**Kick-off: six-axis bartender robot arm**

Bar fitters and automation integrators keep asking for an arm that stands on the counter, picks up a tumbler, pours and serves. We will sell it complete from our catalogue: arm, glass gripper, cover for its base and footing. Plan on 5,000 a year. It is a premium product, but buyers compare prices, so cost still counts.

**What it must do**
- Carry 6 kg at the tool face and reach 901 mm from its upright base axis to the wrist centre.
- Turn at least 150° each way at the base, with every joint reaching 250°/s.
- Return to a taught point within 0.1 mm, since integrators will fit other tools.
- Grip a tumbler 70 mm across and 86 mm high, about 0.5 kg when full.
- Stay where it is and keep hold of the glass if power fails.
- Run 15,000 hours.

**Where it lives**
- It gets 400 mm of counter width and 550 mm of depth, plugs included and trailing leads excluded. The counter may be drilled.
- Complete mass is at most 75 kg, so that two people can place it.
- Drinks get spilled on it and staff wipe it down daily.
- Guests sit within arm's length. They should see no motor wiring, and the base should be hidden from their side. Staff must be able to take its cover off without tools.

**What it must fit**
- Tool face to ISO 9409-1-31.5-4-M5.
- Our existing controller cabinet: six inverter channels on a 325 V link, 24 V at 2.5 A for brakes, and a 24 V supply fused at 1 A with an RS-485 pair. Its leads end in a size 16B heavy-duty hood and a round 12-pole plug.
- Compressed air at 3 bar through 4 mm tube.

Processes and suppliers are open. Please come back with a layout, the loads on each axis and a plain list of what remains to be proved.

# The design

**What the load asks of each joint**

The worst pose is straight out and level. I put the 6 kg where the glass sits, 109 mm ahead of the tool face and 50 mm off its axis, which is harsher than the brief. I allow about 28 kg of links beyond the shoulder, centred 0.4 m out; both figures are estimates until parts are weighed.

- Shoulder (J2): 60 N × 1.07 m + 28 × 9.81 × 0.4 = about 175 N m.
- Elbow (J3): 60 × 0.62 + 11 kg × 9.81 × 0.2 = about 59 N m.
- J4 and J5: 60 × 0.196 = 12 N m, plus a little for the wrist.
- J6: 60 × 0.05 = 3 N m.
- J1 carries no gravity torque, but must swing about 15 kg m².

**Link lengths that give the reach**

The shoulder stands 25 mm ahead of the base axis. The upper arm is 455 mm, and the forearm runs 420 mm along and 35 mm across: 25 + 455 + √(420² + 35²) = 901 mm. The offset helps the forearm fold under a slightly arched upper arm.

**Gears without backlash**

Planetary gears are cheaper, but one arc minute of play at J1, where no weight takes it up, is 0.29 mm at the tool face, 0.98 m away. That already misses 0.1 mm. I use strain wave units on all six axes, each with its own crossed roller bearing. At 70 per cent efficiency the motors give:

| Axis | Motor torque × ratio × 0.7, N m | Rated / peak, N m | Top speed, °/s | Input, rpm (limit) |
|---|---|---|---|---|
| J1 | 2.55 × 80 → 143 | 130 / 370 | 360 | 4800 (4800) |
| J2 | 2.55 × 120 → 214 | 180 / 450 | 300 | 6000 (7000) |
| J3 | 1.27 × 100 → 89 | 80 / 190 | 360 | 6000 (7500) |
| J4 | 0.48 × 80 → 27 | 20 / 55 | 381 | 5080 (6500) |
| J5 | 0.32 × 80 → 18 | 18 / 45 | 388 | 5170 (7300) |
| J6 | 0.32 × 80 → 18 | 9 / 25 | 615 | 8200 (8500) |

J1 gets to full speed in about 15 × 6.28 / 370 = 0.25 s. The motors' power ratings hold at 3000 rpm, so top speed is for the length of a move, not for continuous running. Every motor has a brake. J2's holds 3.2 × 120 = 384 N m against the 175 N m load. J3's holds 130 against 59, J4's 40 and J5's 26 against some 12, and J6's 26 against 3.

**Forks, and why one cheek bolts on**

A shoulder held from one side would be simpler. But J1's peak torque of 370 N m passes through the shoulder as a tilting moment, and the J2 reducer's bearing is limited to 313 N m. So column, upper arm and forearm are forks, with a ball bearing opposite each reducer. These bearings slide on their trunnions, so heat and tolerances cannot load them endways.

A one-piece fork could not be assembled. The J2 hub stands 27.5 mm proud of the arm's flank and the running gap is 1.5 mm. The arm therefore slides in sideways and the second cheek is pinned and bolted on after it.

**Keeping the elbow and wrist narrow**

A J3 motor in line with its reducer would end 197 mm from the arm's middle plane. I lay it 162.5 mm back along the upper arm and drive through a 5 mm pitch belt; the cover then ends near 128 mm. J5 is arranged the same way with a 3 mm belt. Both belts run 1:1 and are tensioned by sliding the motor plates in slots.

**Wiring that guests never see**

A conduit outside would be easy to replace, but it shows and catches on glasses. The harness runs inside. Straight up through J1 it would need a special hollow 800 W drive, so it rolls in a loop of 39 mm radius round the J1 pedestal. The lined trough is 24.3 mm wide and the bundle 17.8 mm thick, so the two runs cannot pass each other and tangle.

From there it goes through the hollow shoulder and elbow trunnions and a steel sleeve in the hollow J4 drive. It twists by 138° over 0.24 m at J3 and 185° over 0.30 m at J4, about 600° per metre. Jacketed cable would not survive that, so the leads are loose, greased, finely stranded cores. The J6 cores cross J5 in a four-turn coil. Above the base, only two coiled air hoses and the gripper's switch lead stay outside.

**Castings at 5,000 a year**

Nine structural links are A356 aluminium, delivered in T6. Milling from solid would make mostly chips. Pressure die casting suits neither the sand cores nor T6, because trapped gas blisters. Eight links are gravity die cast in steel moulds. The upper arm is some 620 mm long with a 7 mm wall, which could freeze before it filled a steel mould, so it is sand cast. Skins carry 1.5° of draft, and bores, pilots and joint faces are milled.

Strength is not what sets the walls: at the upper arm's waist, 450 N m on a section modulus of about 80,000 mm³ is under 6 MPa, against a yield of 180 MPa. Fatigue at the fork roots needs its own sum.

The shoulder covers and the wrist's belt cover are pressure die cast A380. The elbow covers are investment cast stainless steel, polished. Trunnions and input shafts are turned C45. Gripper shell, fingers and cable guides are moulded.

**Holding the glass**

A 12 mm piston at 3 bar gives 34 N, and the bought gripper is rated 30 N a jaw. With a wet friction of 0.3 the rubber pads hold 2 × 30 × 0.3 = 18 N, against 4.9 N for a full tumbler at rest. But at J1's full speed, arm out, the glass pulls outwards with 0.5 × 6.28² × 1.09 = 21.5 N, so the controller must slow moves with a glass; by how much is not settled yet. The valve rests with the fingers shut, and a check valve keeps the air in. Each finger opens 12 mm.

**Footing and shroud**

The arm cannot stand free. About 180 N m over 74 kg puts the centre of gravity 0.25 m out, beyond the plinth's 0.18 m radius. The plinth is a 360 by 15 mm steel disc with four M12 threads for bolts from under the counter.

A white acrylic box hides the base. Its top is open to the rear, so it pulls off forwards between locating pins, without tools.

**End stops**

J1, J2, J3 and J5 have stops just past their ranges. J1's steel post bends in a full-speed overrun and is then replaced. J3's 10 mm pin takes the drive's 190 / 0.056 = 3.4 kN. J4 and J6 turn more than once round and have none.

**Order of assembly and service**

1. Base with J1 drive and connectors, on the plinth; then the column.
2. Upper arm with the J2 and J3 drives, slid in sideways; then the column's cheek.
3. Elbow, arm cheek, J4 drive and forearm, threading the harness link by link.
4. Valves, J5 drive, wrist, forearm side and J6 drive.
5. Axes zeroed at gauge notches (marks on J6), covers, gripper and shroud.

In service, both belts and the oil plugs of J2 and J3 are reached by taking off a cover.

Motors, reducers, bearings, belts, seals, valves, connectors and the gripper actuator are bought. The J5 and J6 reducers hold catalogue gear sets in housings made to order.

**Check against the brief**

- 6 kg: not shown, 175 N m on estimated masses against 180 at J2. This is the tightest margin; work the masses out from the model before release, lighten the links if they come out higher, and weigh the first arm.
- Reach: met, 901 mm.
- Base turn: met, ±170°.
- Speed: met, 300°/s at the slowest joint. At their top speeds, J1's reducer and the J2 and J3 motors are at their rpm limits.
- 0.1 mm return: to be tested.
- Tumbler: fits; speed limit with a glass to be set, grip when wet to be tested.
- Power failure: met for the joints, whose brakes all exceed their loads. The valve rests with the fingers shut, but air leakage is to be tested.
- 15,000 hours: to be tested. The twisting harness is the main doubt. The life of the reducers' bearings must first be calculated for the real duty.
- Counter space: met by the arm, 360 mm wide and about 460 mm deep with plugs; the guarding needs room of its own, and the buyer must say where it may stand.
- Mass: not shown. The estimate is 68 kg without the guarding; that leaves 7 kg for any guarding placed with the arm, and both figures are still to be checked.
- Spills: every reducer has a lip or face seal and the covers have gaskets, but the far sides of J2, J3 and J5 rely on their sealed ball bearings; to be tested.
- Hidden wiring and base: met from the guests' side; the rear is open for the plugs.
- Guests within arm's length: missed. The arm must not run beside them without guarding; which kind, and how far off it must act for the arm to stop in time, are still to be worked out.
- Cover off without tools: met.
- Tool face, cabinet plugs and air: met. That the six brakes together stay within 2.5 A is to be confirmed with the motor supplier. On the 1 A supply, valves and tool may take 0.15 + 0.3 A; what the boards draw must be added up. Can the cabinet's inverters give J1 and J2 their 14 A peaks? We need their data.
- Cost: not costed; the parts must be priced at 5,000 a year before release.

There are four weak spots, and the first two must be cured before release. The arm cannot sense contact, so with guests within reach we must deliver it with guarding that keeps people out of its reach or stops it before it touches them. J2's front buffer and J3's pin stop a jogged drive but not a full-speed blow with 6 kg, after which the joint needs inspection. Both stops must be made to take up that blow by yielding, as J1's post does; its energy is still to be worked out. The model has neither cure yet: it lacks the guarding, and its J2 and J3 stops are still the ones that cannot take up a full-speed blow. Small shrinkage voids are likely in some castings, so first articles should be X-rayed, and the feeding or the section changed where voids show. The reducer limits must be confirmed with the supplier.

design.py (build123d, millimetres) builds the pieces and their assembly, and ends with product, the parts list, where each made piece names the folder of its shop programs. Its other words: bodies: what moves as one, the first standing still; joins: how the copies of a body hold; joints: a tree, each at 0 in the pose drawn; after: joints that move first; holds_by: the pair that keeps a setting, or hand, or load; stops: copies that meet at the end of a range; couples: gears, screws, belts and cables; cables: drawn only; order: each copy with the way it comes from, and how far; show: about six seconds of the product at work; stands: false if it is held, hung or bolted down; mounted: what a wall, door or bench holds; comes_out: pulls right out; yearly: how many are made in a year; spec: the ratings, loads, sizes and flows of such a product; drives: what moves each axis; tools: tool points with their payload; unit: two parts of one bought reducer or screw; tolerances: datums, sizes and fits that matter, by piece. Part 1 of 5:

FILE: design.py
"""Six-axis bartender arm, 901 mm reach and 6 kg, with its glass gripper, shroud and plinth."""
import math
from bisect import bisect
from collections import defaultdict
from functools import cache
from itertools import accumulate
from typing import NamedTuple

from build123d import *


# ---------------------------------------------------------------- axes
PLINTH_D, PLINTH_T, PLINTH_EDGE = 360, 15, 0.5
SHOULDER_X, SHOULDER_Z = 25, 400
UPPER_ARM, ELBOW_OFFSET, FOREARM, FLANGE_X = 455, 35, 420, 80
BASE_TURN = 65  # the connector box points this far from the arm's plane
POSE = (180 - BASE_TURN, -16.3, 64.3, 95, -26, -68)
RANGES = ((-170, 170), (-190, 45), (-120, 156), (-185, 185), (-120, 120), (-350, 350))
FINGER_BEND = 44

# Each link has its own frame: X along it, Y along its hinge, the bolted cheeks of column and upper arm at -Y.
BASE = Pos(0, 0, PLINTH_T) * Rot(0, 0, BASE_TURN)
COLUMN = Pos(0, 0, PLINTH_T)
ARM = COLUMN * Pos(SHOULDER_X, 0, SHOULDER_Z) * Rot(0, POSE[1], 0)
ELBOW = ARM * Pos(UPPER_ARM, 0, 0) * Rot(0, POSE[2], 0)
FORE = ELBOW * Pos(FOREARM, 0, ELBOW_OFFSET) * Rot(POSE[3], 0, 0)
WRIST = FORE * Rot(0, POSE[4], 0)
HAND = WRIST * Pos(FLANGE_X, 0, 0) * Rot(POSE[5], 0, 0)
SHOULDER, KNUCKLE, NECK, CENTRE = (SHOULDER_X, SHOULDER_Z), (UPPER_ARM, 0), (0, ELBOW_OFFSET), (0, 0)

# ---------------------------------------------------------------- skins
# Rows: place along the link, reach to -Y and +Y, low and high edge, fullness (2 an ellipse, 6 nearly square).
STOCK, DRAFT = 2.5, 1.5  # the skins lean from their parting line
COLUMN_ROWS = ((186, -108, 108, -108, 108, 2), (222, -108, 108, -108, 108, 2), (246, -111, 111, -99, 107, 2.15), (268, -118, 118, -72, 97, 2.6),
               (294, -130, 130, -49, 79, 3.3), (320, -138, 138, -45, 81, 3.6), (350, -140, 140, -54, 100, 3.6), (375, -140, 140, -60, 110, 3.6), (400, -140, 140, -62, 112, 3.6))
ARM_ROWS = ((0, -95, 95, -87, 87, 5.5), (40, -82, 82, -82, 78, 5), (90, -63, 64, -69, 65, 4.4), (145, -58, 59, -54, 59, 4.2), (200, -64, 80, -45, 58, 4), (245, -75, 117, -42, 63, 4),
            (290, -88, 138, -42, 67, 3.4), (335, -101, 148, -47, 69, 3), (370, -113, 156, -57, 72, 3), (410, -125, 162, -71, 76, 3), (455, -131, 165, -78, 78, 3))
ELBOW_ROWS = ((0, -84, 84, -78, 78, 5), (25, -79, 79, -73, 84, 4.4), (55, -68, 68, -55, 88, 3.2), (85, -57, 57, -29, 88, 2.3), (115, -52, 52, -17, 87, 2))
FORE_ROWS = ((-314, -52, 52, -52, 52, 2), (-275, -53, 53, -51, 51, 2.6), (-215, -56, 56, -50, 50, 3.4), (-175, -61, 58, -49, 49, 3.8), (-140, -67, 61, -47, 47, 4.2),
             (-85, -72, 62, -45, 45, 4.4), (0, -78, 62, -42, 42, 4.5))
WRIST_ROWS = ((-50, -28, 31, -28, 28, 5), (-15, -32, 34, -31, 31, 6), (15, -35, 36, -34, 34, 7), (45, -37, 37, -38, 38, 8))
COLUMN_GAP, ARM_HALF, ARM_GAP, ELBOW_HALF = 62, 60.5, 59, 57.5  # half widths of the forks and of what they hold
COVER_Y, BELT_COVER_Y, WRIST_COVER_Y = 100, 106, -56
# The wrist's belt cover lies flush in the forearm, from a seam across it. Rows: place, reach to -Y, fullness.
WRIST_SEAM_X, WRIST_CROWN = -170, ((-175, -61, 3.8), (-158, -64, 3.8), (-140, -66.5, 3.7), (-115, -68, 3.3), (-85, -68, 3), (-40, -68, 3), (0, -68, 3))

WAYS = {"+X": (1, 0, 0), "-X": (-1, 0, 0), "+Y": (0, 1, 0), "-Y": (0, -1, 0), "+Z": (0, 0, 1), "-Z": (0, 0, -1)}
UPRIGHT = Plane(origin=(0, 0, 0), x_dir=(0, 0, 1), z_dir=(1, 0, 0))
LEAN = math.tan(math.radians(DRAFT))


def row_at(rows, x, ends):
    """The section at x, on curves through the rows that never overshoot them and run level into a round end."""
    rates = [[(v - u) / (b[0] - a[0]) for u, v in zip(a, b)] for a, b in zip(rows, rows[1:])]
    level = [1, 0, 0, 0, 0, 0]
    slopes = [level if ends[0] else rates[0], *([2 * p * q / (p + q) if p * q > 0 else 0 for p, q in zip(a, b)] for a, b in zip(rates, rates[1:])), level if ends[1] else rates[-1]]
    k = min(max(bisect([r[0] for r in rows], x) - 1, 0), len(rows) - 2)
    h = rows[k + 1][0] - rows[k][0]
    t = (x - rows[k][0]) / h
    return [(1 + 2 * t) * (1 - t) ** 2 * a + t * (1 - t) ** 2 * h * p + t * t * (3 - 2 * t) * b + t * t * (t - 1) * h * q for a, b, p, q in zip(rows[k], rows[k + 1], slopes[k], slopes[k + 1])]


def spaced(points, count):
    """count + 1 points at even steps along a chain of points."""
    run = [0, *accumulate((b - a).length for a, b in zip(points, points[1:]))]
    spots = [(bisect(run, s := run[-1] * k / count) - 1, s) for k in range(1, count)]
    return [points[0], *(points[i] + (points[i + 1] - points[i]) * ((s - run[i]) / (run[i + 1] - run[i])) for i, s in spots), points[-1]]


def quarter(x, reach, mid, high, n):
    """A quarter of a section, from the parting at y = 0 round to its widest point, with the pattern's draft."""
    turns = [k * math.pi / 400 for k in range(201)]
    fine = [Vector(x, reach * (s := math.sin(t) ** (2 / n)), mid + (high - math.copysign(LEAN * abs(reach) * s, high)) * round(math.cos(t), 12) ** (2 / n)) for t in turns]
    points = spaced(fine, 7)
    step = (points[1] - points[0]).length
    ways = [Vector(0, math.copysign(1, reach), -math.copysign(LEAN, high)) * step, Vector(0, 0, -math.copysign(step, high))]
    return Edge.make_spline(points, ways, parameters=list(range(8)), scale=False)


@cache
def skin(rows, ends=(False, False), wall=0, upright=False):
    """A smooth body through the rows; ends says which end is closed by turning its section about Y. With wall: the room inside."""
    rows = [(x, y0 + wall, y1 - wall, z0 + wall, z1 - wall, n) for x, y0, y1, z0, z1, n in rows]
    count = 3 * (len(rows) - 1)
    shares = [k / count - 0.04 * math.sin(2 * math.pi * k / count) for k in range(count + 1)]
    sections = [row_at(rows, rows[0][0] + (rows[-1][0] - rows[0][0]) * share, ends) for share in shares]
    body = Solid.make_loft([Wire([quarter(x, y, (z0 + z1) / 2, up * (z1 - z0) / 2, n) for y, up in ((y1, 1), (y1, -1), (y0, -1), (y0, 1))]) for x, y0, y1, z0, z1, n in sections])
    for closed, (x, y0, y1, z0, z1, n), way in zip(ends, (rows[0], rows[-1]), (-1, 1)):
        if closed:
            mid = (z0 + z1) / 2
            half = Face(Wire([quarter(x, y0, mid, z1 - mid, n), quarter(x, y1, mid, z1 - mid, n), Edge.make_line((x, y0, mid), (x, y1, mid))]))
            body = body.fuse(Solid.revolve(half, 180, Axis((x, 0, mid), (0, way, 0))), glue=True, tol=1e-4)
    return body.transform_shape(UPRIGHT.reverse_transform) if upright else body


@cache
def seat_outline(rows, ends, y, start=-1000, upright=False):
    """The outline (x, z) of the flat that a cut at y leaves on a skin, as even points."""
    high, low = [], []
    for x in range(max(rows[0][0], start), rows[-1][0] + 1):
        _, y0, y1, z0, z1, n = row_at(rows, x, ends)
        share = y / (y1 if y > 0 else y0)
        if share < 1:
            half = ((z1 - z0) / 2 - LEAN * abs(y)) * (1 - share ** n) ** (1 / n)
            high.append(Vector(x, (z0 + z1) / 2 + half))
            low.append(Vector(x, (z0 + z1) / 2 - half))
    nose = [Vector(x + half * math.sin(t := math.radians(a)), (z0 + z1) / 2 - half * math.cos(t)) for a in range(2, 180, 2)]
    tail = (high[0] + low[0]) / 2
    points = spaced([tail, *low, *nose, *high[::-1], tail], 160)[:-1]
    for _ in range(8):
        points = [(points[k - 1] + p * 2 + points[(k + 1) % len(points)]) / 4 for k, p in enumerate(points)]
    return tuple((p.Y, p.X) for p in points[::-1]) if upright else tuple((p.X, p.Y) for p in points)


def inset(outline, by):
    """The outline drawn in by so much at its sides and ends."""
    (x0, x1), (z0, z1) = ((min(c), max(c)) for c in zip(*outline))
    return [(x + by * (x0 + x1 - 2 * x) / (x1 - x0), z + by * (z0 + z1 - 2 * z) / (z1 - z0)) for x, z in outline]


def closed_curve(points):
    return Wire([Edge.make_spline([Vector(*p) for p in points[::4]], periodic=True, parameters=list(range(len(points[::4]) + 1)))])


class Cover(NamedTuple):
    outline: tuple
    y: float  # its seat on the link
    height: float
    crown: tuple  # (inset, share of the height) from the rim to the top
    wall: float
    screw: int
    pocket: tuple  # the scallop round each screw head: diameter, its centre from the rim
    near: tuple  # about where the rim screws stand
    fade: float = 0  # share of the height lost toward the low end

    @property
    def side(self):
        return 1 if self.y > 0 else -1

    def from_rim(self, by):
        rim = [Vector(p) for p in self.outline]
        nearest = [min(range(len(rim)), key=lambda k: math.dist(self.outline[k], q)) for q in self.near]
        spots = [rim[k] + Vector(0, 0, by).cross((rim[(k + 1) % len(rim)] - rim[k - 1]).normalized()) for k in nearest]
        return [(round(p.X, 1), round(p.Y, 1)) for p in spots]

    @property
    def spots(self):
        return self.from_rim(1.5 * self.screw + 0.5)

    @property
    def scallops(self):
        return self.from_rim(self.pocket[1])

    def level(self, h):
        return self.y + self.side * (GASKET_GAP + h)


def flush_crown(cover, wall):
    """The wrist cover's body or room: each section meets the forearm's at the rim."""
    rim, rows = cover.level(0), []
    for x, reach, n in WRIST_CROWN:
        _, y0, _, _, z1, full = row_at(FORE_ROWS, x, (False, True))
        high = (z1 + LEAN * rim) * (1 - (rim / y0) ** full) ** (1 / full) / (1 - (rim / reach) ** n) ** (1 / n) - LEAN * rim
        rows.append((x, reach + wall, -reach, 1.5 * wall - high, high - 1.5 * wall, n))
    rear, low, top = WRIST_SEAM_X + 0.5 + 2.5 * wall, cover.level(-2 - bool(wall)), cover.level(cover.height + 2)
    return skin(tuple(rows), (False, True)) & polygon("Z", ((rear, low), (rear + 1, top), (70, top), (70, low)), -70, 70)


def dome(cover, wall=0):
    """A cover's crowned body with its facing stock, or with wall the room under it."""
    if not cover.crown:
        return flush_crown(cover, wall)
    z0, z1 = min(p[1] for p in cover.outline), max(p[1] for p in cover.outline)
    crown = [Vector(-0.15, -2 - bool(wall)), *(Vector(by, share * (cover.height - wall)) for by, share in cover.crown)]
    profile = Edge.make_spline(crown)
    wires = []
    for k in range(11):
        by, h, _ = profile.position_at((k / 10) ** 1.4)
        by += wall * (1 - 0.8 * k / 10)
        wires.append(closed_curve([(x, cover.level(h - max(h, 0) * cover.fade * (z1 - z) / (z1 - z0)), z) for x, z in inset(cover.outline, by)]))
    return Solid.make_loft(wires)


GASKET_T, GASKET_GAP = 1, 0.8  # as cut, and as squeezed by the screws
GASKET_BITE = (GASKET_T - GASKET_GAP) / 2
LENS = ((0.5, 0.15), (3.5, 0.38), (10, 0.6), (20, 0.8), (32, 0.93), (50, 1))
LONG_LENS = ((0.5, 0.15), (3, 0.42), (8, 0.66), (16, 0.85), (26, 0.96), (42, 1))
PILLOW = ((0.5, 0.2), (3, 0.48), (9, 0.7), (20, 0.86), (36, 0.96), (56, 1))
SHOULDER_SCREWS = ((25, 475), (86, 440), (90, 375), (64, 314), (48, 256), (-36, 254), (-28, 314), (-40, 375), (-36, 440))
SHOULDER_OUTLINE = seat_outline(COLUMN_ROWS, (False, True), COVER_Y, 247, True)
CABLE_COVER = Cover(SHOULDER_OUTLINE, -COVER_Y, 27, PILLOW, 4, 4, (18, 5.5), SHOULDER_SCREWS, 0.6)
GEAR_COVER = Cover(SHOULDER_OUTLINE, COVER_Y, 27, PILLOW, 4, 4, (18, 5.5), SHOULDER_SCREWS, 0.6)
ELBOW_COVER = Cover(seat_outline(ARM_ROWS, (True, True), -COVER_Y), -COVER_Y, 21, LENS, 2.5, 4, (13, 4.5), ((465, 58), (508, 24), (500, -32), (441, -52), (384, -29), (338, 17), (398, 52)))
BELT_COVER = Cover(seat_outline(ARM_ROWS, (True, True), BELT_COVER_Y), BELT_COVER_Y, 21, LONG_LENS, 2.5, 4, (13, 4.5),
                   ((455, 62), (505, 36), (505, -36), (455, -62), (374, -46), (292, -30), (230, 10), (292, 54), (374, 58)))
WRIST_COVER = Cover(seat_outline(FORE_ROWS, (False, True), WRIST_COVER_Y - GASKET_GAP, WRIST_SEAM_X + 1), WRIST_COVER_Y, 11, (), 1.8, 3, (7, 5),
                    tuple((x, s * z) for x, z in ((20, 20), (-28, 34), (-76, 34), (-160, 34)) for s in (1, -1)))


# ---------------------------------------------------------------- drives
class Reducer(NamedTuple):
    """A strain wave unit of the high-torque series with its crossed roller bearing: output face at z = 0, input toward -z."""
    kind: str
    ratio: int
    limits: tuple  # mean and repeated peak torque, tilt on the bearing, all N m; input rpm
    hub: float
    hub_t: float
    hub_screws: tuple  # circle, number, thread
    dowels: tuple  # circle, number, diameter
    proud: float  # of the hub
    nose: float
    flange: float
    flange_at: float
    flange_t: float
    flange_screws: tuple
    back: float
    length: float
    cup: float
    shaft: float
    hollow: float
    grams: int
    pilot_bearing: tuple = ()  # in the hub, for the inner end of a belt-driven shaft

    @property
    def name(self):
        return "{}, {}:1, with crossed roller bearing, {} N m mean, {} N m peak, {} N m tilt, {} rpm".format(self.kind, self.ratio, *self.limits)

    @property
    def seat(self):
        return self.flange_at + self.flange_t


class Motor(NamedTuple):
    """A servo motor with brake and resolver: flange face at z = 0, shaft toward +z, leads toward -x."""
    name: str
    square: float
    diagonal: float
    flange_t: float
    stator: tuple  # diameter, length
    brake: tuple
    resolver: tuple
    pilot: float
    screws: tuple  # circle, thread
    shaft: tuple
    hollow: float
    grams: int
    key: tuple = ()  # side, length
    end_thread: tuple = ()  # in the shaft: size, depth
    rear_sockets: tuple = ()  # spots of the power and resolver sockets, where they look back from the end cap

    @property
    def key_z(self):
        return self.shaft[1] - KEY_END - self.key[1] / 2

    @property
    def length(self):
        return self.stator[1] + self.brake[1] + self.resolver[1]

    @property
    def power_socket(self):
        return (self.brake[0] / 2 + SOCKET_H, 0, -self.stator[1] - self.brake[1] / 2)

    @property
    def resolver_socket(self):
        return (self.resolver[0] / 2 + SOCKET_H, 0, -self.stator[1] - self.brake[1] - self.resolver[1] / 2)


SOCKET_W, SOCKET_H, PLUG_H, PLUG_NOSE, PILOT_H, SHAFT_FLAT, DOWEL_DEPTH = 10, 3, 6, 7.5, 2.5, 0.8, 7
POWER_CODE, SIGNAL_CODE = (2.5, 0.5), (1.5, 1.5)  # chamfers on two corners of a plug's nose: it enters only its own socket, one way round
# J2 takes 35 ml and J3 12 ml of gear oil ISO VG 68, some two fifths of each room, so that 50 K raise its air by 0.2 bar.
# Each room has a drain at its bottom (J3: with the upper arm level) and a port at its top that fills and vents it, both right under a cover.
OIL_PLUG, OIL_PLUG_HEAD, J2_OIL_PORTS, J3_OIL_PORTS = 5, 8, [(0, -32), (0, 32)], [(UPPER_ARM, -31), (UPPER_ARM, 31)]
GENERATOR_WEB = 2.5  # closes the hub of a wave generator that sits on its motor, behind the shaft's end
GENERATOR_SCREW = (3, 4, 4)  # set screw of the belt-driven ones: thread, length, from the hub's end
BUSH_SCREWS = [(0, -19), (0, 19)]  # in the end cap of the J4 motor
J3_KEY, J5_KEY, KEY_END, KEY_SUNK = (4, 14), (2, 10), 1.5, 0.6  # DIN 6885 A; from the shaft's end; share of the side that lies in the shaft
SHOULDER_BEARING, ELBOW_BEARING, WRIST_BEARING = (120, 150, 16), (70, 90, 10), (45, 55, 6)  # bore, outside, width
# Each belt-driven shaft runs in a bearing beside its pulley and one in the reducer's hub, which shut it in with END_PLAY.
# Belts set to 170 N (J3) and 80 N (J5) put 240 N on the 6001 and 95 N on the 61800: over 19,000 h at top speed.
J3_INPUT_BEARING, J3_PILOT_BEARING, J5_INPUT_BEARING, J5_PILOT_BEARING, END_PLAY = (12, 28, 8), (12, 24, 6), (10, 19, 5), (10, 15, 4), 0.2
GEAR32 = Reducer("oil-filled strain wave reducer size 32", 120, (281, 459, 313, 7000), 80, 25, (55, 8, 10), (69, 1, 6), 4, 113, 138, 33, 12, (125, 12, 6), 90, 57, 72, 14, 0, 3200)
GEAR25 = Reducer("oil-filled strain wave reducer size 25", 100, (140, 204, 156, 7500), 63, 20, (42, 8, 8), (53, 1, 5), 3, 86, 107, 26, 10, (96, 10, 5), 67, 46, 53, 14, 0, 1500, J3_PILOT_BEARING)
# J1 and J4 have no second cheek: their units have the wide bearings of the hat type, with the rollers on circles of 111 and 70.
GEAR32_WIDE = Reducer("wide-bearing strain wave reducer size 32", 80, (217, 395, 580, 4800), 110, 34, (55, 8, 10), (90, 1, 6), 20, 142, 142, 20, 25, (130, 12, 5), 90, 57, 81, 14, 0, 4400)
GEAR20 = Reducer("hollow wide-bearing strain wave reducer size 20", 80, (61, 96, 187, 6500), 70, 28, (40, 8, 5), (60, 1, 4), 20, 92, 92, 20, 12, (84, 12, 4), 58, 40, 51, 25, 21, 1200)
# The two wrist units hold the catalogue's gear sets (60 x 26.5 and 50 x 23.5), with the bearing round the cup. Their housings and the lip seals are made to order
GEAR17 = Reducer("strain wave reducer size 17", 80, (35, 56, 64, 7300), 48, 9, (32, 8, 4), (32, 2, 4), 2, 60, 74, 11, 4.5, (67, 12, 3), 60, 26.5, 43, 12, 0, 480, J5_PILOT_BEARING)
GEAR14 = Reducer("strain wave reducer size 14", 80, (14, 30, 41, 8500), 62, 8, (55, 20, 3), (0, 0, 0), 2, 68, 68, 15.5, 8, (44, 6, 3), 68, 23.5, 36, 8, 20, 480)
# The motors' watts hold at 3000 rpm. They give three times their torque in starts and stops, and their rated torque up to top speed for the length of a move.
SERVO800 = Motor("AC servo motor 800 W, 2.55 N m, 4.6 A, to 6000 rpm, with shaft seal, 24 V brake 3.2 N m, resolver and winding thermistor", 90, 118, 9, (80, 56), (60, 34), (46, 22), 80, (104, 6), (14, 28), 0, 3000,
                 end_thread=(5, 12))
SERVO400 = Motor("AC servo motor 400 W, 1.27 N m, 2.6 A, to 6000 rpm, with 24 V brake 1.3 N m, resolver and winding thermistor", 60, 80, 7, (58, 62), (54, 30), (42, 20), 50, (70, 4), (11, 28), 0, 1600, J3_KEY)
SERVO150 = Motor("hollow-shaft AC servo motor 150 W, 0.48 N m, 1.4 A, to 6000 rpm, with shaft seal, 24 V brake 0.5 N m, resolver and winding thermistor", 58, 71, 5, (56, 42), (48, 20), (44, 14), 40, (64, 3), (25, 14), 21, 850)
SERVO100 = Motor("AC servo motor 100 W, 0.32 N m, 0.9 A, to 9000 rpm, with shaft seal, 24 V brake 0.32 N m, resolver and winding thermistor", 40, 54, 4, (38, 42), (34, 22), (28, 16), 30, (46, 3), (8, 16.5), 0, 550,
                 J5_KEY, (3, 7), ((0, -5.5), (0, 5.5)))
SEALS = {1: (193, 200, 6), 2: (113, 128, 7), 3: (86, 100, 7), "3 input": (16, 28, 6), 4: (70, 93, 4), "4 input": (25, 32, 4), 5: (60, 68, 4), 6: (63, 72, 4)}
PRESS, SNUG, SLIP, SEAL_PRESS, SEAL_LIP = 0.04, 0.011, 0.03, 0.2, 0.5  # on the diameter
# The support bearings of J2, J3 and J5 float: the inner ring slides on its trunnion, FLOAT from the collar.
# The outer ring is pressed in with retaining compound, and is still tight when its aluminium seat is 50 K warmer; the bearing's wide clearance takes up the press.
FLOAT, FLOAT_FIT, WARM_FIT = 0.5, 0.02, 50 * 10e-6


def warm_seat(bearing):
    return round(bearing[1] * (1 - WARM_FIT), 2)


class Belt(NamedTuple):
    """An HTD belt between two pulleys of one size."""
    pitch: float
    teeth: int
    across: float
    span: float
    width: float
    groove: tuple  # radius, depth, radius at the tips


J3_BELT, J5_BELT = Belt(5, 30, 46.6, 162.5, 9, (1.65, 2.2, 0.48)), Belt(3, 32, 29.8, 117, 6, (1, 1.28, 0.3))


def tooth_arcs(belt, off=0):
    """A pulley's HTD outline, or a line so far outside it: the end and the radius of each arc, negative where it is hollow."""
    root, depth, tip = belt.groove
    rim = belt.across / 2
    hollow, crest = rim - depth + root, rim - tip
    half = math.degrees(math.acos((hollow ** 2 + crest ** 2 - (root + tip) ** 2) / (2 * hollow * crest)))
    lands = [Vector(rim + off, 0).rotate(Axis.Z, s * half) for s in (-1, 1)]
    flanks = [Vector(hollow, 0) + (land.normalized() * crest - Vector(hollow, 0)).normalized() * (root - off) for land in lands]
    one = ((lands[0], rim + off), (flanks[0], tip + off), (Vector(rim - depth + off, 0), off - root), (flanks[1], off - root), (lands[1], tip + off))
    return [(end.rotate(Axis.Z, 360 * k / belt.teeth), radius) for k in range(belt.teeth) for end, radius in one]


# ---------------------------------------------------------------- machined features
class Cut(NamedTuple):
    """Features cut from one way, at spots on the other two axes, between two levels on its own."""
    name: str
    kind: str  # face, pocket (size: length, width, corner), bore, seat (H7, with lead-in), hole, spot (flat drill), sink (pointed drill), pin (reamed), thread, teeth
    way: str
    spots: list
    size: float | tuple
    top: float
    floor: float
    belt: Belt | None = None  # that the teeth are for


PITCH = {2.5: 0.45, 3: 0.5, 4: 0.7, 5: 0.8, 6: 1, 8: 1.25, 10: 1.5, 12: 1.75}
CLEAR = {2.5: 2.9, 3: 3.4, 4: 4.5, 5: 5.5, 6: 6.6, 8: 9, 10: 11}
HEAD = {2.5: 4.5, 3: 5.5, 4: 7, 5: 8.5, 6: 10, 8: 13, 10: 16}
TOOLING_RECESS, LEAD_IN, RUN_OUT = 15, 0.5, 2  # the last in pitches
# Diamond pins after DIN 6321 C: head 6 f7 with its height and the width of its lands, shank 4 n6 with its length
DIAMOND_HEAD, DIAMOND_SHANK = (5.98, 6, 1), (4, 6)


def ring(circle, count, centre=CENTRE, half_step=False):
    turns = [2 * math.pi * (k + half_step / 2) / count for k in range(count)]
    return [(centre[0] + circle / 2 * math.cos(t), centre[1] + circle / 2 * math.sin(t)) for t in turns]


def corners(u, v, centre=CENTRE):
    return [(centre[0] + a * u, centre[1] + b * v) for a, b in ((1, 1), (-1, 1), (-1, -1), (1, -1))]


def oval(size, more=0):
    return (size[0] + 2 * more, size[1] + 2 * more, size[1] / 2 + more)


def hub_spots(gear, centre=CENTRE):
    return ring(*gear.hub_screws[:2], centre, True)


def flange_spots(gear, centre=CENTRE):
    return ring(*gear.flange_screws[:2], centre, gear is GEAR20)


def dowel_spots(gear, centre=CENTRE):
    return ring(*gear.dowels[:2], centre)


def motor_spots(motor, centre=CENTRE):
    return ring(motor.screws[0], 4, centre, True)


def point(way, spot, level):
    return (*spot[:(k := "XYZ".index(way[1]))], level, *spot[k:])


def facing(way, spot, level, turn=0):
    """A place whose z points along the way."""
    return Plane(point(way, spot, level), (0, 1, 0) if way[1] == "X" else (1, 0, 0), WAYS[way]).location * Rot(0, 0, turn)


# Mastering: the sprung pin of each cartridge passes through its link, and under the gauge drops into a notch of the next link,
# at J1 0, J2 -90, J3 90, J4 0 and J5 -9 degrees. The true angle of each notch is measured once and kept on the memory board
GAUGE_REACH, GAUGE_THREAD, NOTCH_D = 16, 6, 4  # from the cartridge's seat to the face that it probes


def gauge_cuts(way, spot, seat, wall, recess=13, above=4):
    up = 1 if way[0] == "+" else -1
    return [Cut("gauge seat", "bore", way, [spot], recess, seat + up * above, seat), Cut("gauge cartridge", "thread", way, [spot], GAUGE_THREAD, seat, seat - up * (wall + 2))]


def notch(way, spot, face):
    up = 1 if way[0] == "+" else -1
    return Cut("reference notch", "sink", way, [spot], NOTCH_D, face + 3 * up, face - 0.3 * up)


def tooling_holes(spots, start, end, *sunk):
    """Reamed along Y in a jig, to locate a wide casting and bolt it down in its set-ups. sunk: way, face and floor of each head's recess"""
    return [*(Cut("tooling recess", "sink", way, spots, TOOLING_RECESS, top, floor) for way, top, floor in sunk), Cut("tooling hole", "pin", "+Y" if start > end else "-Y", spots, 6, start, end)]


# End stops, met just past each end of the range. J2: two stud buffers screwed into the saddle, behind the near cheek.
# J3: a buffered steel pin in the arm's cheek, which runs in a groove of the elbow's side; the drive's 190 N m put 3.4 kN and 200 MPa on it
J2_BUFFER, J2_BUFFER_AT, J2_BUFFER_SEAT, J2_BUFFER_STUD = (40, 40), (-68, 0), 279, (8, 12)
J2_FRONT_BUFFER, J2_FRONT_AT, J2_FRONT_SEAT, J2_FRONT_STUD = (20, 12), (44, -49), 274, (6, 10)
J3_STOP_R, J3_STOP_PIN, J3_BUFFER, J3_GROOVE, J3_OVERRUN = 56, (10, 24), (9.6, 13, 9), (15.5, 10), 1  # diameter, length; bore, outside, length; width, depth; degrees
J3_STOP = (UPPER_ARM + J3_STOP_R, 0)


# Base: +X is its rear, and the foot takes four M10 on a 160 square
FOOT, FOOT_T, BASE_TOP, BOX_X, BOX_TOP = 216, 16, 191, 175, 176
FOOT_BOLTS, FOOT_PINS = corners(80, 80), [(-52, -94), (52, 94)]
J1_OUT, J1_MOTOR = 195, 131
LID_D, LID_SEAT, LID_T, LID_SCREWS = 188, 6, 2, ring(176, 6, half_step=True)
PANEL, PANEL_Z, PANEL_T, PANEL_THREAD, PANEL_WINDOW = (148, 154), 97, 8, 5.2, (120, 128, 8)
PANEL_SCREWS = [*corners(67, 70, (0, PANEL_Z)), (67, PANEL_Z), (-67, PANEL_Z)]
MOTOR_SOCKET, DATA_SOCKET, AIR_INLET = (40, PANEL_Z), (3, 62), (4, 96)
MOTOR_FLANGE, MOTOR_CUT_OUT, MOTOR_HOLES, MOTOR_INSERT = (43, 113, 4), (35, 82, 3), (16, 51.5), 20  # bulkhead housing size 16B, EN 175301-801, upright; the insert's depth
HOOD_SEAT, HOOD_TOP, GLAND_Z, GLAND_END, DATA_KNEE, DATA_BEND, DATA_TAIL = 29, 76, 54, 66, 66, 35, 34  # the cabinet's plugs
MOTOR_SOCKET_SCREWS, DATA_SOCKET_SCREWS = corners(*MOTOR_HOLES, MOTOR_SOCKET), corners(10, 10, DATA_SOCKET)
# J1's post stands in a deep socket. In an overrun it bends ahead of the column's dog and takes the energy of full speed; it is then renewed.
STOP_POST, POST_D, POST_HEAD, POST_SOCKET, BUFFER_Z = (121, 0), 20, 14, 38, 222
J1_GAUGE, BASE_EARTH, BASE_CLIP, WEEP_HOLE = ((-40, 202), 118), (52, 8), ((0, 80), 71), (-78, 0)  # gauge and clip: spot, seat
J1_SEAT, TOWER_TOP = J1_OUT - GEAR32_WIDE.seat, J1_GAUGE[0][1] + 8
# The harness rolls in a trough that is lined with greased, self-adhesive PET sheet. Above the liner the wall is bored, 2.2 clear of the guide tube's mouth.
TROUGH_D, TROUGH_FLOOR, TUBE_TRACK = (140, 193), 53, (196, 156)  # inner and outer wall; the bore and its floor
LINER_T, LINER_GLUE, LINER_ARC = 1, 0.1, 358
# Wall liners: inside radius, height, and half the angle and the height of the gap at the rear
INNER_LINER, OUTER_LINER = (TROUGH_D[0] / 2 + LINER_GLUE, 96, 8, 37), (TROUGH_D[1] / 2 - LINER_GLUE - LINER_T, 102, 38, 72)
DRAINS = Cut("drain holes", "hole", "+Z", [*ring(153, 4)[1:], (72, 26), (72, -26)], 6, 54, 44)
BASE_CUTS = [
    Cut("foot", "face", "-Z", [(36, 0)], (300, 224, 0), -STOCK - 1, 0),
    Cut("lid recess", "bore", "-Z", [CENTRE], LID_D + 1, 0, LID_SEAT),
    Cut("weep groove", "pocket", "-Z", [(-FOOT / 2 + 6, 0)], (32, 8, 4), 0, 2),
    Cut("motor face", "bore", "-Z", [CENTRE], 120, J1_MOTOR - 6, J1_MOTOR),
    Cut("lid screws", "thread", "-Z", LID_SCREWS, 4, LID_SEAT, LID_SEAT + 8.5),
    Cut("foot bolts", "hole", "-Z", FOOT_BOLTS, CLEAR[10], 0, FOOT_T + 3),
    Cut("foot pins", "pin", "-Z", FOOT_PINS, 6, 0, 9),
    Cut("rim", "bore", "+Z", [CENTRE], 212, TOWER_TOP + 1, BASE_TOP),
    Cut("seal seat", "bore", "+Z", [CENTRE], SEALS[1][1], BASE_TOP, BASE_TOP - 4),
    Cut("track of the guide tube", "bore", "+Z", [CENTRE], TUBE_TRACK[0], BASE_TOP - 4, TUBE_TRACK[1]),
    Cut("pedestal", "bore", "+Z", [CENTRE], GEAR32_WIDE.flange + 2, J1_SEAT + 4, J1_SEAT),
    Cut("reducer pilot", "seat", "+Z", [CENTRE], GEAR32_WIDE.back, J1_SEAT, J1_OUT - GEAR32_WIDE.length - 0.5),
    Cut("motor pilot", "seat", "+Z", [CENTRE], SERVO800.pilot, J1_OUT - GEAR32_WIDE.length - 0.5, J1_MOTOR - 1),
    Cut("reducer screws", "thread", "+Z", flange_spots(GEAR32_WIDE), 5, J1_SEAT, J1_SEAT - 11.5),
    Cut("motor screws", "thread", "+Z", motor_spots(SERVO800), 6, J1_SEAT, J1_MOTOR - 2),
    Cut("earth screw", "thread", "+Z", [BASE_EARTH], 4, J1_SEAT, J1_MOTOR - 1.5),
    Cut("post seat", "bore", "+Z", [STOP_POST], 28, BOX_TOP + 3, BOX_TOP),
    Cut("post socket", "seat", "+Z", [STOP_POST], POST_D, BOX_TOP, BOX_TOP - POST_SOCKET),
    Cut("gauge seat", "pocket", "+Z", [(J1_GAUGE[1] + 6, J1_GAUGE[0][0])], (12, 36, 6), J1_GAUGE[0][1] + 10, J1_GAUGE[0][1] - 8),
    Cut("bolt seats", "spot", "+Z", FOOT_BOLTS, 17, FOOT_T + 3, FOOT_T),
    *(Cut("connector face", "pocket", way, [(BOX_X + 10, 0)], (20, 184, 10), top, floor) for way, top, floor in (("-Z", -STOCK - 1, 89), ("+Z", BOX_TOP + 3, 88))),
    Cut("gauge cartridge", "thread", "+X", J1_GAUGE[:1], GAUGE_THREAD, J1_GAUGE[1], J1_GAUGE[1] - 14),
    Cut("clip screw", "thread", "+X", BASE_CLIP[:1], 4, BASE_CLIP[1], BASE_CLIP[1] - 11),
    Cut("connector plate screws", "thread", "+X", PANEL_SCREWS, 4, BOX_X, BOX_X - 9),
]

# Column and its bolted cheek
COLUMN_FOOT, COLUMN_FLOOR, COLUMN_SEAM, COLUMN_CREST, COLUMN_WALL = 192, 209, 246, 284, 8
COLUMN_SADDLE = ((-125, 232), (-100, 256), (-72, 276), (-44, COLUMN_CREST), (36, COLUMN_CREST), (68, 263), (92, 247), (125, 221))
GUIDE, GUIDE_BORE, GUIDE_WALL, GUIDE_L, GUIDE_FLARE = (0, -83.5), (29, 19), 1.5, 77, (8, 14)  # the harness fills 40% of the oval bore
CABLE_WAY = oval(GUIDE_BORE, GUIDE_WALL + 0.15)
# The cheek slides on just clear of its seat. A rubber sleeve is then pushed down the cable way from inside, across the seam, and sealant is run into the seam
SEAM_GAP, SEAM_SLEEVE_L, SEAM_SQUEEZE = 0.2, 14, 0.2
GUIDE_TOP = COLUMN_SEAM - SEAM_SLEEVE_L / 2
GUIDE_WAIST, GUIDE_EAR = (32, 0.35), (17, 11, 2.5)  # where the bore's two drafts meet, and their rise; the ear's screw from the axis, width, thickness
GUIDE_SCREW = (GUIDE[0], GUIDE[1] + GUIDE_EAR[0])
GUIDE_CUTS = [Cut("screw", "hole", "-Z", [(0, -GUIDE_EAR[0])], CLEAR[4], GUIDE_TOP - COLUMN_FOOT, GUIDE_TOP - COLUMN_FOOT + GUIDE_EAR[2] + 2)]
CAP_D, CAP_H, CAP_SUNK, J1_SCREW_SEAT = 80, 8, 2.5, COLUMN_FLOOR - 1.6
# The J1 dog reaches past the post's axis, and its flanks are radial, so that it cannot wedge the post aside.
DOG_PLAN, DOG_SIDE = ((102, 16), (108, 15), (114, 9), (126, 10)), ((100, 223), (124, 223), (124, 226.5), (112, 235), (100, 235))
J2_NOTCH_R, J3_NOTCH_R = 80, 69
J2_GAUGE = ((SHOULDER_X, SHOULDER_Z - J2_NOTCH_R), ARM_HALF + GAUGE_REACH)  # under the gear cover
J2_OUT, J2_MOTOR = 88, 24
COLUMN_BOLTS, COLUMN_PINS, COLUMN_BOLT_SEAT = corners(22, 7.5, (4, 269.5)), [(-52, 258), (56, 258)], -72
SHOULDER_TRUNNION, ELBOW_TRUNNION, WRIST_TRUNNION = (116, 12, 108), (66, 12, 58), (45, 8, 41)  # seat, its length, bore
NECK_CLIP_R, CLIP_R, TRUNK_CLIP_R, CLIP_TAB, CLIP_T, CLIP_SPACER = 7.5, 8.5, 10, 5, 1.2, (4.3, 8, 34)  # harness clips, closed on 7, 9 and 13 strands
SHOULDER_CLIP, ELBOW_CLIP = ((TRUNK_CLIP_R + CLIP_TAB, 294), -COLUMN_GAP - 12), ((372, 23.3), -72.2)  # screw, seat
CAP_SQUEEZE, COLUMN_EARTH = 1.4, (40, 296)
COLUMN_PAD = 110  # the casting lies on this face for its first bores
COLUMN_TOOLING = tooling_holes(ring(98, 4, SHOULDER, True), J2_OUT, COLUMN_PAD + 2, ("-Y", COLUMN_GAP, J2_OUT + 2))
J1_SCREW_SEATS = [Cut("J1 screw seats", "spot", "+Z", hub_spots(GEAR32_WIDE)[k::2], 17, COLUMN_FLOOR + 1, J1_SCREW_SEAT) for k in (0, 1)]
COLUMN_CUTS = [
    Cut("underside", "face", "-Z", [CENTRE], (224, 224, 0), COLUMN_FOOT - 7, COLUMN_FOOT),
    Cut("J1 hub pilot", "seat", "-Z", [CENTRE], GEAR32_WIDE.hub, COLUMN_FOOT, J1_OUT),
    Cut("J1 dowel", "pin", "-Z", dowel_spots(GEAR32_WIDE), DIAMOND_SHANK[0], J1_OUT, J1_OUT + DOWEL_DEPTH),
    Cut("J1 hub screws", "hole", "-Z", hub_spots(GEAR32_WIDE), CLEAR[10], J1_OUT, COLUMN_FLOOR + 2),
    Cut("guide tube", "pocket", "-Z", [GUIDE], CABLE_WAY, COLUMN_FOOT, COLUMN_SEAM + 5),
    Cut("guide tube screw", "thread", "-Z", [GUIDE_SCREW], 4, COLUMN_FOOT, COLUMN_FOOT + 9),
    Cut("cheek seat", "pocket", "+Z", [(5, -COLUMN_GAP - 28)], (230, 56, 10), COLUMN_CREST + 1, COLUMN_SEAM),
    J1_SCREW_SEATS[1],
    Cut("buffer seat", "pocket", "+Z", [(J2_BUFFER_AT[0] - 2, 0)], (48, 64, 10), COLUMN_CREST + 1, J2_BUFFER_SEAT),
    Cut("buffer stud", "thread", "+Z", [J2_BUFFER_AT], J2_BUFFER_STUD[0], J2_BUFFER_SEAT, J2_BUFFER_SEAT - J2_BUFFER_STUD[1] - 2),
    Cut("front buffer seat", "bore", "+Z", [J2_FRONT_AT], J2_FRONT_BUFFER[0] + 1, COLUMN_CREST + 1, J2_FRONT_SEAT),
    Cut("front buffer stud", "thread", "+Z", [J2_FRONT_AT], J2_FRONT_STUD[0], J2_FRONT_SEAT, J2_FRONT_SEAT - J2_FRONT_STUD[1] - 2),
    Cut("cheek bolts", "thread", "-Y", COLUMN_BOLTS, 8, -COLUMN_GAP, -COLUMN_GAP + 17),
    *(Cut("cheek pin", "pin", "-Y", [spot], d, -COLUMN_GAP, -COLUMN_GAP + 8) for spot, d in zip(COLUMN_PINS, (6, DIAMOND_SHANK[0]))),
    Cut("seal seat", "bore", "-Y", [SHOULDER], SEALS[2][1], COLUMN_GAP - 1, COLUMN_GAP + SEALS[2][2]),
    Cut("reducer room", "bore", "-Y", [SHOULDER], GEAR32.nose + 3, COLUMN_GAP + SEALS[2][2], J2_OUT - 3),
    Cut("J2 hub pilot", "seat", "-Y", [SHOULDER], GEAR32.hub, J2_OUT - 3, J2_OUT),
    Cut("J2 dowel", "pin", "-Y", dowel_spots(GEAR32, SHOULDER), DIAMOND_SHANK[0], J2_OUT, J2_OUT + DOWEL_DEPTH),
    Cut("cover seat", "pocket", "+Y", [(20, COLUMN_SEAM + 118)], (176, 240, 10), COLUMN_PAD + 1, COVER_Y),
    Cut("J2 hub screws", "hole", "+Y", hub_spots(GEAR32, SHOULDER), CLEAR[10], COVER_Y, J2_OUT - 1),
    Cut("cover screws", "thread", "+Y", GEAR_COVER.spots, 4, COVER_Y, COVER_Y - 9),
    Cut("oil plug ways", "hole", "+Y", [(SHOULDER_X + x, SHOULDER_Z + z) for x, z in J2_OIL_PORTS], OIL_PLUG_HEAD + 1, COVER_Y, J2_OUT - 1),
    *gauge_cuts("+Y", *J2_GAUGE, J2_GAUGE[1] - COLUMN_GAP),
    notch("-X", (-J1_GAUGE[0][0], J1_GAUGE[0][1]), -98.5),
]
COLUMN_LAST_CUTS = [Cut("cap seat", "bore", "+Z", [CENTRE], CAP_D, COLUMN_CREST + 1, COLUMN_CREST - CAP_SUNK - CAP_H - 2), J1_SCREW_SEATS[0]]
COLUMN_BOLT_SEATS = [Cut("bolt seats", "bore", "-Y", COLUMN_BOLTS[k::2], 14, -COVER_Y, COLUMN_BOLT_SEAT) for k in (0, 1)]
# Four of the cover's tap holes go through, and hold the cheek while its inner face is cut
CHEEK_TOOLING = [Cut(name, kind, "+Y", [CABLE_COVER.spots[k] for k in (1, 2, 7, 8)], d, -COLUMN_GAP + STOCK, floor)
                 for name, kind, d, floor in (("tooling recess", "sink", TOOLING_RECESS, -COLUMN_GAP - 4.5), ("tooling hole", "hole", 4 - PITCH[4], -COVER_Y - STOCK))]
COLUMN_CHEEK_CUTS = [
    Cut("inner face", "face", "+Y", [(12, 365)], (214, 256, 0), -COLUMN_GAP + STOCK + 1, -COLUMN_GAP),
    Cut("trunnion seat", "seat", "+Y", [SHOULDER], SHOULDER_TRUNNION[0], -COLUMN_GAP, -COLUMN_GAP - 13),
    Cut("bolts", "hole", "+Y", COLUMN_BOLTS, CLEAR[8], -COLUMN_GAP, COLUMN_BOLT_SEAT - 3),
    Cut("pins", "pin", "+Y", COLUMN_PINS, 6, -COLUMN_GAP, -COLUMN_GAP - 7),
    Cut("cover seat", "face", "-Y", [(20, 365)], (190, 256, 0), -COVER_Y - STOCK - 1, -COVER_Y),
    COLUMN_BOLT_SEATS[0],
    Cut("cover screws", "thread", "-Y", CABLE_COVER.spots, 4, -COVER_Y, -COVER_Y + 9),
    Cut("clip and earth screws", "thread", "-Y", [SHOULDER_CLIP[0], COLUMN_EARTH], 4, SHOULDER_CLIP[1], SHOULDER_CLIP[1] + 6.2),
    Cut("foot", "face", "-Z", [(5, -82)], (200, 56, 0), COLUMN_SEAM - 4, COLUMN_SEAM + SEAM_GAP),
    Cut("cable way", "pocket", "-Z", [GUIDE], CABLE_WAY, COLUMN_SEAM, COLUMN_SEAM + 26),
    Cut("datum dimple", "bore", "+Z", [(89, -83)], 5, 456, 445),
]

# Upper arm and its bolted cheek
ARM_WALL, ARM_BLEND, ARM_WAIST, ARM_SEAM_X, ARM_SEAM_Y = 7, 18, 145, 208, -52
ARM_REST, ARM_REST_D = -65, 160  # the casting lies on its flank and on a collar for the first cuts; the collar is milled off
ARM_CROTCH = ((262, -62), (312, -34), (335, 12), (314, 56), (262, 88))
ARM_BOLTS = {-64: [(243, -21), (243, 41)], -70: [(304, -17), (304, 43)]}  # by the level of their seats
ARM_BOLT_SPOTS, ARM_PINS = [p for spots in ARM_BOLTS.values() for p in spots], [(273, -23), (273, 46)]
J3_OUT, J3_MOTOR, J3_HUB, J3_BELT_Y, J3_PLUG_SEAT = 39, 90, 100, 108, 95
J3_PILOT_Y, J3_BEARING_Y = J3_OUT + GEAR25.hub_t + 0.5, J3_HUB - J3_INPUT_BEARING[2]  # the faces of the input bearings that look at each other
J3_MOTOR_AT = (UPPER_ARM - math.sqrt(J3_BELT.span ** 2 - 12 ** 2), 12)
J3_PLATE, J3_PLATE_SCREWS = (92, 62, 26, 5), (38, 9)  # length, width, corner, thickness
J3_GAUGE, ARM_EARTH = ((UPPER_ARM - J3_NOTCH_R, 0), ELBOW_HALF + GAUGE_REACH), (-6, -52)
J2_TOOLING = tooling_holes(ring(121, 12, half_step=True)[::3], 39, 27, ("+Y", ARM_HALF, 38.5), ("-Y", J2_MOTOR - STOCK, 28.5))
J3_TOOLING = tooling_holes(ring(89, 10, KNUCKLE, True)[2::5], 79, 93, ("-Y", 72, 79.5))

ARM_CUTS = [
    Cut("cover seat", "face", "+Y", [(371, 0)], (310, 160, 0), BELT_COVER_Y + STOCK + 1, BELT_COVER_Y),
    Cut("J2 reducer room", "bore", "+Y", [CENTRE], GEAR32.flange + 1, ARM_HALF + 1, J2_OUT - GEAR32.seat),
    Cut("J2 reducer pilot", "seat", "+Y", [CENTRE], GEAR32.back, J2_OUT - GEAR32.seat, J2_OUT - GEAR32.length - 0.5),
    Cut("J2 motor pilot", "seat", "+Y", [CENTRE], SERVO800.pilot, J2_OUT - GEAR32.length - 0.5, J2_MOTOR - 3),
    Cut("J2 reducer screws", "thread", "+Y", flange_spots(GEAR32), 6, J2_OUT - GEAR32.seat, J2_OUT - GEAR32.seat - 15),
    Cut("J2 motor screws", "thread", "+Y", motor_spots(SERVO800), 6, J2_OUT - GEAR32.seat, J2_MOTOR - 5),
    Cut("earth screw", "thread", "+Y", [ARM_EARTH], 4, J2_OUT - GEAR32.seat, J2_MOTOR - 4),
    Cut("motor plate seat", "pocket", "+Y", [J3_MOTOR_AT], (96, 64, 27), BELT_COVER_Y, J3_MOTOR),
    Cut("motor window", "pocket", "+Y", [J3_MOTOR_AT], (65, 62, 6), J3_MOTOR, J3_MOTOR - 12),
    Cut("input hub", "bore", "+Y", [KNUCKLE], 44, BELT_COVER_Y, J3_HUB + 2.5),
    Cut("input shaft way", "bore", "+Y", [KNUCKLE], 24, J3_HUB + 2.5, J3_HUB - 18),
    Cut("oil plug seats", "spot", "+Y", J3_OIL_PORTS, OIL_PLUG_HEAD + 2, J3_PLUG_SEAT + 3, J3_PLUG_SEAT),
    Cut("oil ports", "thread", "+Y", J3_OIL_PORTS, OIL_PLUG, J3_PLUG_SEAT, J3_OUT + GEAR25.length + 1),
    Cut("J3 reducer screws", "thread", "+Y", flange_spots(GEAR25, KNUCKLE), 5, 92, J3_OUT + GEAR25.seat - 5),
    Cut("motor plate screws", "thread", "+Y", corners(*J3_PLATE_SCREWS, J3_MOTOR_AT), 5, J3_MOTOR, J3_MOTOR - 13),
    Cut("cover screws", "thread", "+Y", BELT_COVER.spots, 4, BELT_COVER_Y, BELT_COVER_Y - 9),
    Cut("cheek seat", "pocket", "-Y", [(ARM_SEAM_X + 75, 10)], (150, 150, 10), -70, ARM_SEAM_Y),
    Cut("collar", "bore", "-Y", [CENTRE], ARM_REST_D + 4, ARM_REST - 1, -ARM_HALF),
    Cut("support bearing", "seat", "-Y", [CENTRE], warm_seat(SHOULDER_BEARING), -ARM_HALF, -ARM_HALF + SHOULDER_BEARING[2]),
    Cut("bearing shoulder", "bore", "-Y", [CENTRE], 142, -ARM_HALF + SHOULDER_BEARING[2], -37),
    Cut("J2 motor face", "bore", "-Y", [CENTRE], 120, J2_MOTOR - 4, J2_MOTOR),
    Cut("J3 reducer room", "bore", "-Y", [KNUCKLE], GEAR25.flange + 1, ARM_GAP - 1, J3_OUT + GEAR25.seat),
    Cut("J3 reducer pilot", "seat", "-Y", [KNUCKLE], GEAR25.back, J3_OUT + GEAR25.seat, J3_OUT + GEAR25.length + 0.2),
    Cut("oil ways behind the circular spline", "spot", "-Y", [(x, 0.87 * z) for x, z in J3_OIL_PORTS], 12, J3_OUT + GEAR25.length, J3_OUT + GEAR25.length + 2.7),
    Cut("input bearing and seal", "seat", "-Y", [KNUCKLE], warm_seat(J3_INPUT_BEARING), J3_OUT + GEAR25.length + 0.2, J3_HUB),
    Cut("cheek bolts", "thread", "-Y", ARM_BOLT_SPOTS, 8, ARM_SEAM_Y, ARM_SEAM_Y + 16),
    Cut("cheek pins", "pin", "-Y", ARM_PINS, 6, ARM_SEAM_Y, ARM_SEAM_Y + 8),
    *gauge_cuts("+Y", *J3_GAUGE, J3_GAUGE[1] - ARM_GAP, 22, 19),
    notch("+Y", (-J2_NOTCH_R, 0), ARM_HALF),
]
ARM_CHEEK_CUTS = [
    Cut("joint face", "face", "+Y", [(275, 10)], (150, 130, 0), ARM_SEAM_Y + STOCK + 1, ARM_SEAM_Y),
    Cut("collar seat", "bore", "+Y", [KNUCKLE], 84, -ARM_GAP + STOCK + 1, -ARM_GAP),
    Cut("trunnion seat", "seat", "+Y", [KNUCKLE], ELBOW_TRUNNION[0], -ARM_GAP, -ARM_GAP - 13),
    Cut("pins", "pin", "+Y", ARM_PINS, 6, ARM_SEAM_Y, ARM_SEAM_Y - 7),
    Cut("stop buffer seat", "bore", "+Y", [J3_STOP], J3_BUFFER[1] + 2, -ARM_GAP + 1, -ARM_GAP - 1),
    Cut("stop pin", "pin", "+Y", [J3_STOP], J3_STOP_PIN[0], -ARM_GAP - 1, -ARM_GAP - 16),
    Cut("cover seat", "face", "-Y", [(425, 0)], (210, 150, 0), -COVER_Y - STOCK - 1, -COVER_Y),
    *(Cut("bolt seats", "bore", "-Y", spots, 19, -98, level) for level, spots in ARM_BOLTS.items()),
    *(Cut("bolts", "hole", "-Y", spots, CLEAR[8], level, ARM_SEAM_Y + 1) for level, spots in ARM_BOLTS.items()),
    Cut("cover screws", "thread", "-Y", ELBOW_COVER.spots, 4, -COVER_Y, -COVER_Y + 9),
    Cut("clip seat", "bore", "-Y", ELBOW_CLIP[:1], 13, ELBOW_CLIP[1] - 3, ELBOW_CLIP[1]),
    Cut("clip screw", "thread", "-Y", ELBOW_CLIP[:1], 4, ELBOW_CLIP[1], ELBOW_CLIP[1] + 6.2),
]

# Elbow housing
ELBOW_WALL, NECK_X, J3_SCREW_SEAT = 6, 110, 30.5
J4_OUT, J4_SEAT, J4_MOTOR, J4_ADAPTER_D = 120, 82, 74, 93
NECK_PLUG = ((52, 0), 81)
J4_GAUGE, ELBOW_EARTH, NECK_CLIP = ((103, ELBOW_OFFSET), GEAR20.hub / 2 + GAUGE_REACH), (-5, -32), (-31, 0)
ELBOW_TOOLING = tooling_holes(ring(67, 4, half_step=True), 35, 26, ("+Y", ELBOW_HALF, 34.5))
ELBOW_CUTS = [
    Cut("seal seat", "bore", "+Y", [CENTRE], SEALS[3][1], ELBOW_HALF + 1, ELBOW_HALF - SEALS[3][2]),
    Cut("reducer room", "bore", "+Y", [CENTRE], GEAR25.nose + 2, ELBOW_HALF - SEALS[3][2], J3_OUT + 2.5),
    Cut("hub pilot", "seat", "+Y", [CENTRE], GEAR25.hub, J3_OUT + 2.5, J3_OUT),
    Cut("hub screws", "hole", "+Y", hub_spots(GEAR25), CLEAR[8], J3_OUT, J3_SCREW_SEAT - 3),
    Cut("dowel", "pin", "+Y", dowel_spots(GEAR25), 5, J3_OUT, J3_OUT - 6),
    *gauge_cuts("+Y", *J4_GAUGE, 8, 11, 5),
    notch("+Y", (0, -J3_NOTCH_R), ELBOW_HALF),
    Cut("support bearing", "seat", "-Y", [CENTRE], warm_seat(ELBOW_BEARING), -ELBOW_HALF, -ELBOW_HALF + ELBOW_BEARING[2]),
    Cut("bearing shoulder", "bore", "-Y", [CENTRE], 86, -ELBOW_HALF + ELBOW_BEARING[2], -42),
    Cut("screw seats", "bore", "-Y", [CENTRE], 56, J3_SCREW_SEAT - 4, J3_SCREW_SEAT),
    Cut("clip seat", "bore", "-Y", [(NECK_CLIP[0] + 6, 0)], 26, J3_SCREW_SEAT - 4, J3_SCREW_SEAT),
    Cut("earth seat", "pocket", "-Y", [(0, ELBOW_EARTH[1] + 4)], (34, 20, 10), J3_SCREW_SEAT - 4, J3_SCREW_SEAT),
    Cut("neck", "face", "+X", [NECK], (116, 116, 0), NECK_X + 6, NECK_X),
    Cut("seat of J4 drive and seal", "seat", "+X", [NECK], J4_ADAPTER_D, NECK_X, J4_SEAT),
    Cut("J4 motor way", "bore", "+X", [NECK], 72, J4_SEAT, 62),
    Cut("J4 drive screws", "thread", "+X", flange_spots(GEAR20, NECK), 4, J4_SEAT, J4_SEAT - 8.5),
    Cut("groove", "pocket", "+Z", [(70, 0)], (50, 14, 7), 92, 85),
    Cut("datum dimple", "spot", "+Z", [(67, -43)], 3, 82, 76),
    Cut("plug recess", "bore", "+Z", NECK_PLUG[:1], 13, 92, NECK_PLUG[1]),
    Cut("plug", "thread", "+Z", NECK_PLUG[:1], 5, NECK_PLUG[1], NECK_PLUG[1] - 15),
]
ELBOW_JIG_CUTS = [Cut("clip and earth screws", "thread", "-Y", [NECK_CLIP, ELBOW_EARTH], 4, J3_SCREW_SEAT, J3_SCREW_SEAT + 6.2)]

# Forearm and its bolted side; the origin is the wrist centre
FORE_WALL, FORE_REAR, FORE_HUB, FORE_INSIDE, FORE_SEAM_X, FORE_SEAM_Y = 5, NECK_X + 1 - FOREARM, J4_OUT - FOREARM, -291, -297, 35
FORK, FORK_CROTCH = (-38, 44), ((-100, -60), (-77, -36), (-66, 0), (-77, 36), (-100, 60))
SIDE_SCREWS = {4: (40, 14, [(x, s * z) for x, z in ((-274, 35), (-192, 38)) for s in (1, -1)]),  # thread: seat level, pocket, spots
               6: (46, 17, [(x, s * 33) for x in (-112, -87) for s in (1, -1)])}
CABLE_SLEEVE, SLEEVE_PROUD = (20, 1, 140), 4  # outside, wall, length: the harness fills 33% of its bore
SIDE_PINS = [(-150, 38), (-150, -38)]
J5_OUT, J5_MOTOR, J5_BELT_Y, J5_MOTOR_AT = -27.5, -45, -57.3, (-J5_BELT.span, 0)
J5_PILOT_Y, J5_BACK, CARRIER_SCREWS, CARRIER_T = J5_OUT - GEAR17.hub_t - 0.5, J5_OUT - GEAR17.length, ring(52, 4), 2
J5_PLATE, J5_PLATE_SCREWS = (66, 42, 10, 4), (27.5, 10)
PAD_AT, PAD_OVAL, PAD_TOP, PORT_FLOOR = (-261, 0), (21, 10), 53.5, 46
AIR_PLATE_AT, AIR_PLATE, TOOL_SOCKET = (-208, -14), (62, 26, 12, 2), (-180, 15)
AIR_PORTS = [(x, y) for x in (-226, -208, -190) for y in (-20, -8)]
SHELF_Y, VALVE_AT, IO_BOARD_AT = -44, (-228, -15), (-228, 15)
VALVE_SCREWS, IO_BOARD_SCREWS = ([(at[0] + dx, at[1]) for dx in (-25, 25)] for at in (VALVE_AT, IO_BOARD_AT))
CAP_SEAT, CAP_SCREWS, STOP_SCREW, STOP_SEAT, GAUGE_LUG = 56, ring(51, 12), (-45, 0), 58.5, (36, -22)
BEARING_BOSS, LUG_TOP = (63, 40), 42.5  # the boss's diameter and face; top of the wrist's stop lugs
# The stop screw draws a steel pin into its socket. The lugs meet the pin's buffer at 121 degrees, five before the seal ring would reach the crotch;
# the drive's 45 N m put 1.2 kN and 80 MPa on the pin
STOP_PIN, STOP_PIN_SEAT, J5_BUFFER = (10, 10), 45.5, (12.05, 18, 9.5)  # the shank's diameter and length; bore, outside, length
DUCT, DUCT_Y, DUCT_Z = ((-90, 19), (-44, 19), (-25, 10.8), (-10, 7), (-10, -1), (-25, 3), (-44, 7), (-90, 7)), (48, 54), 13  # one on each side of the stop screw
CROTCH_CAP, CROTCH_CAP_SEAT = (50, 7), -77  # the driver reaches the J4 hub screws through here
COUPLER, COUPLER_X, COUPLER_Z, COUPLER_SEAT = (32, 14, 11), -140, 17, 50  # the J6 leads unplug here, inside the forearm's side
FORE_EARTH, FORE_CLIP = (-180, -6), ((-192, NECK_CLIP_R + CLIP_TAB), SHELF_Y)
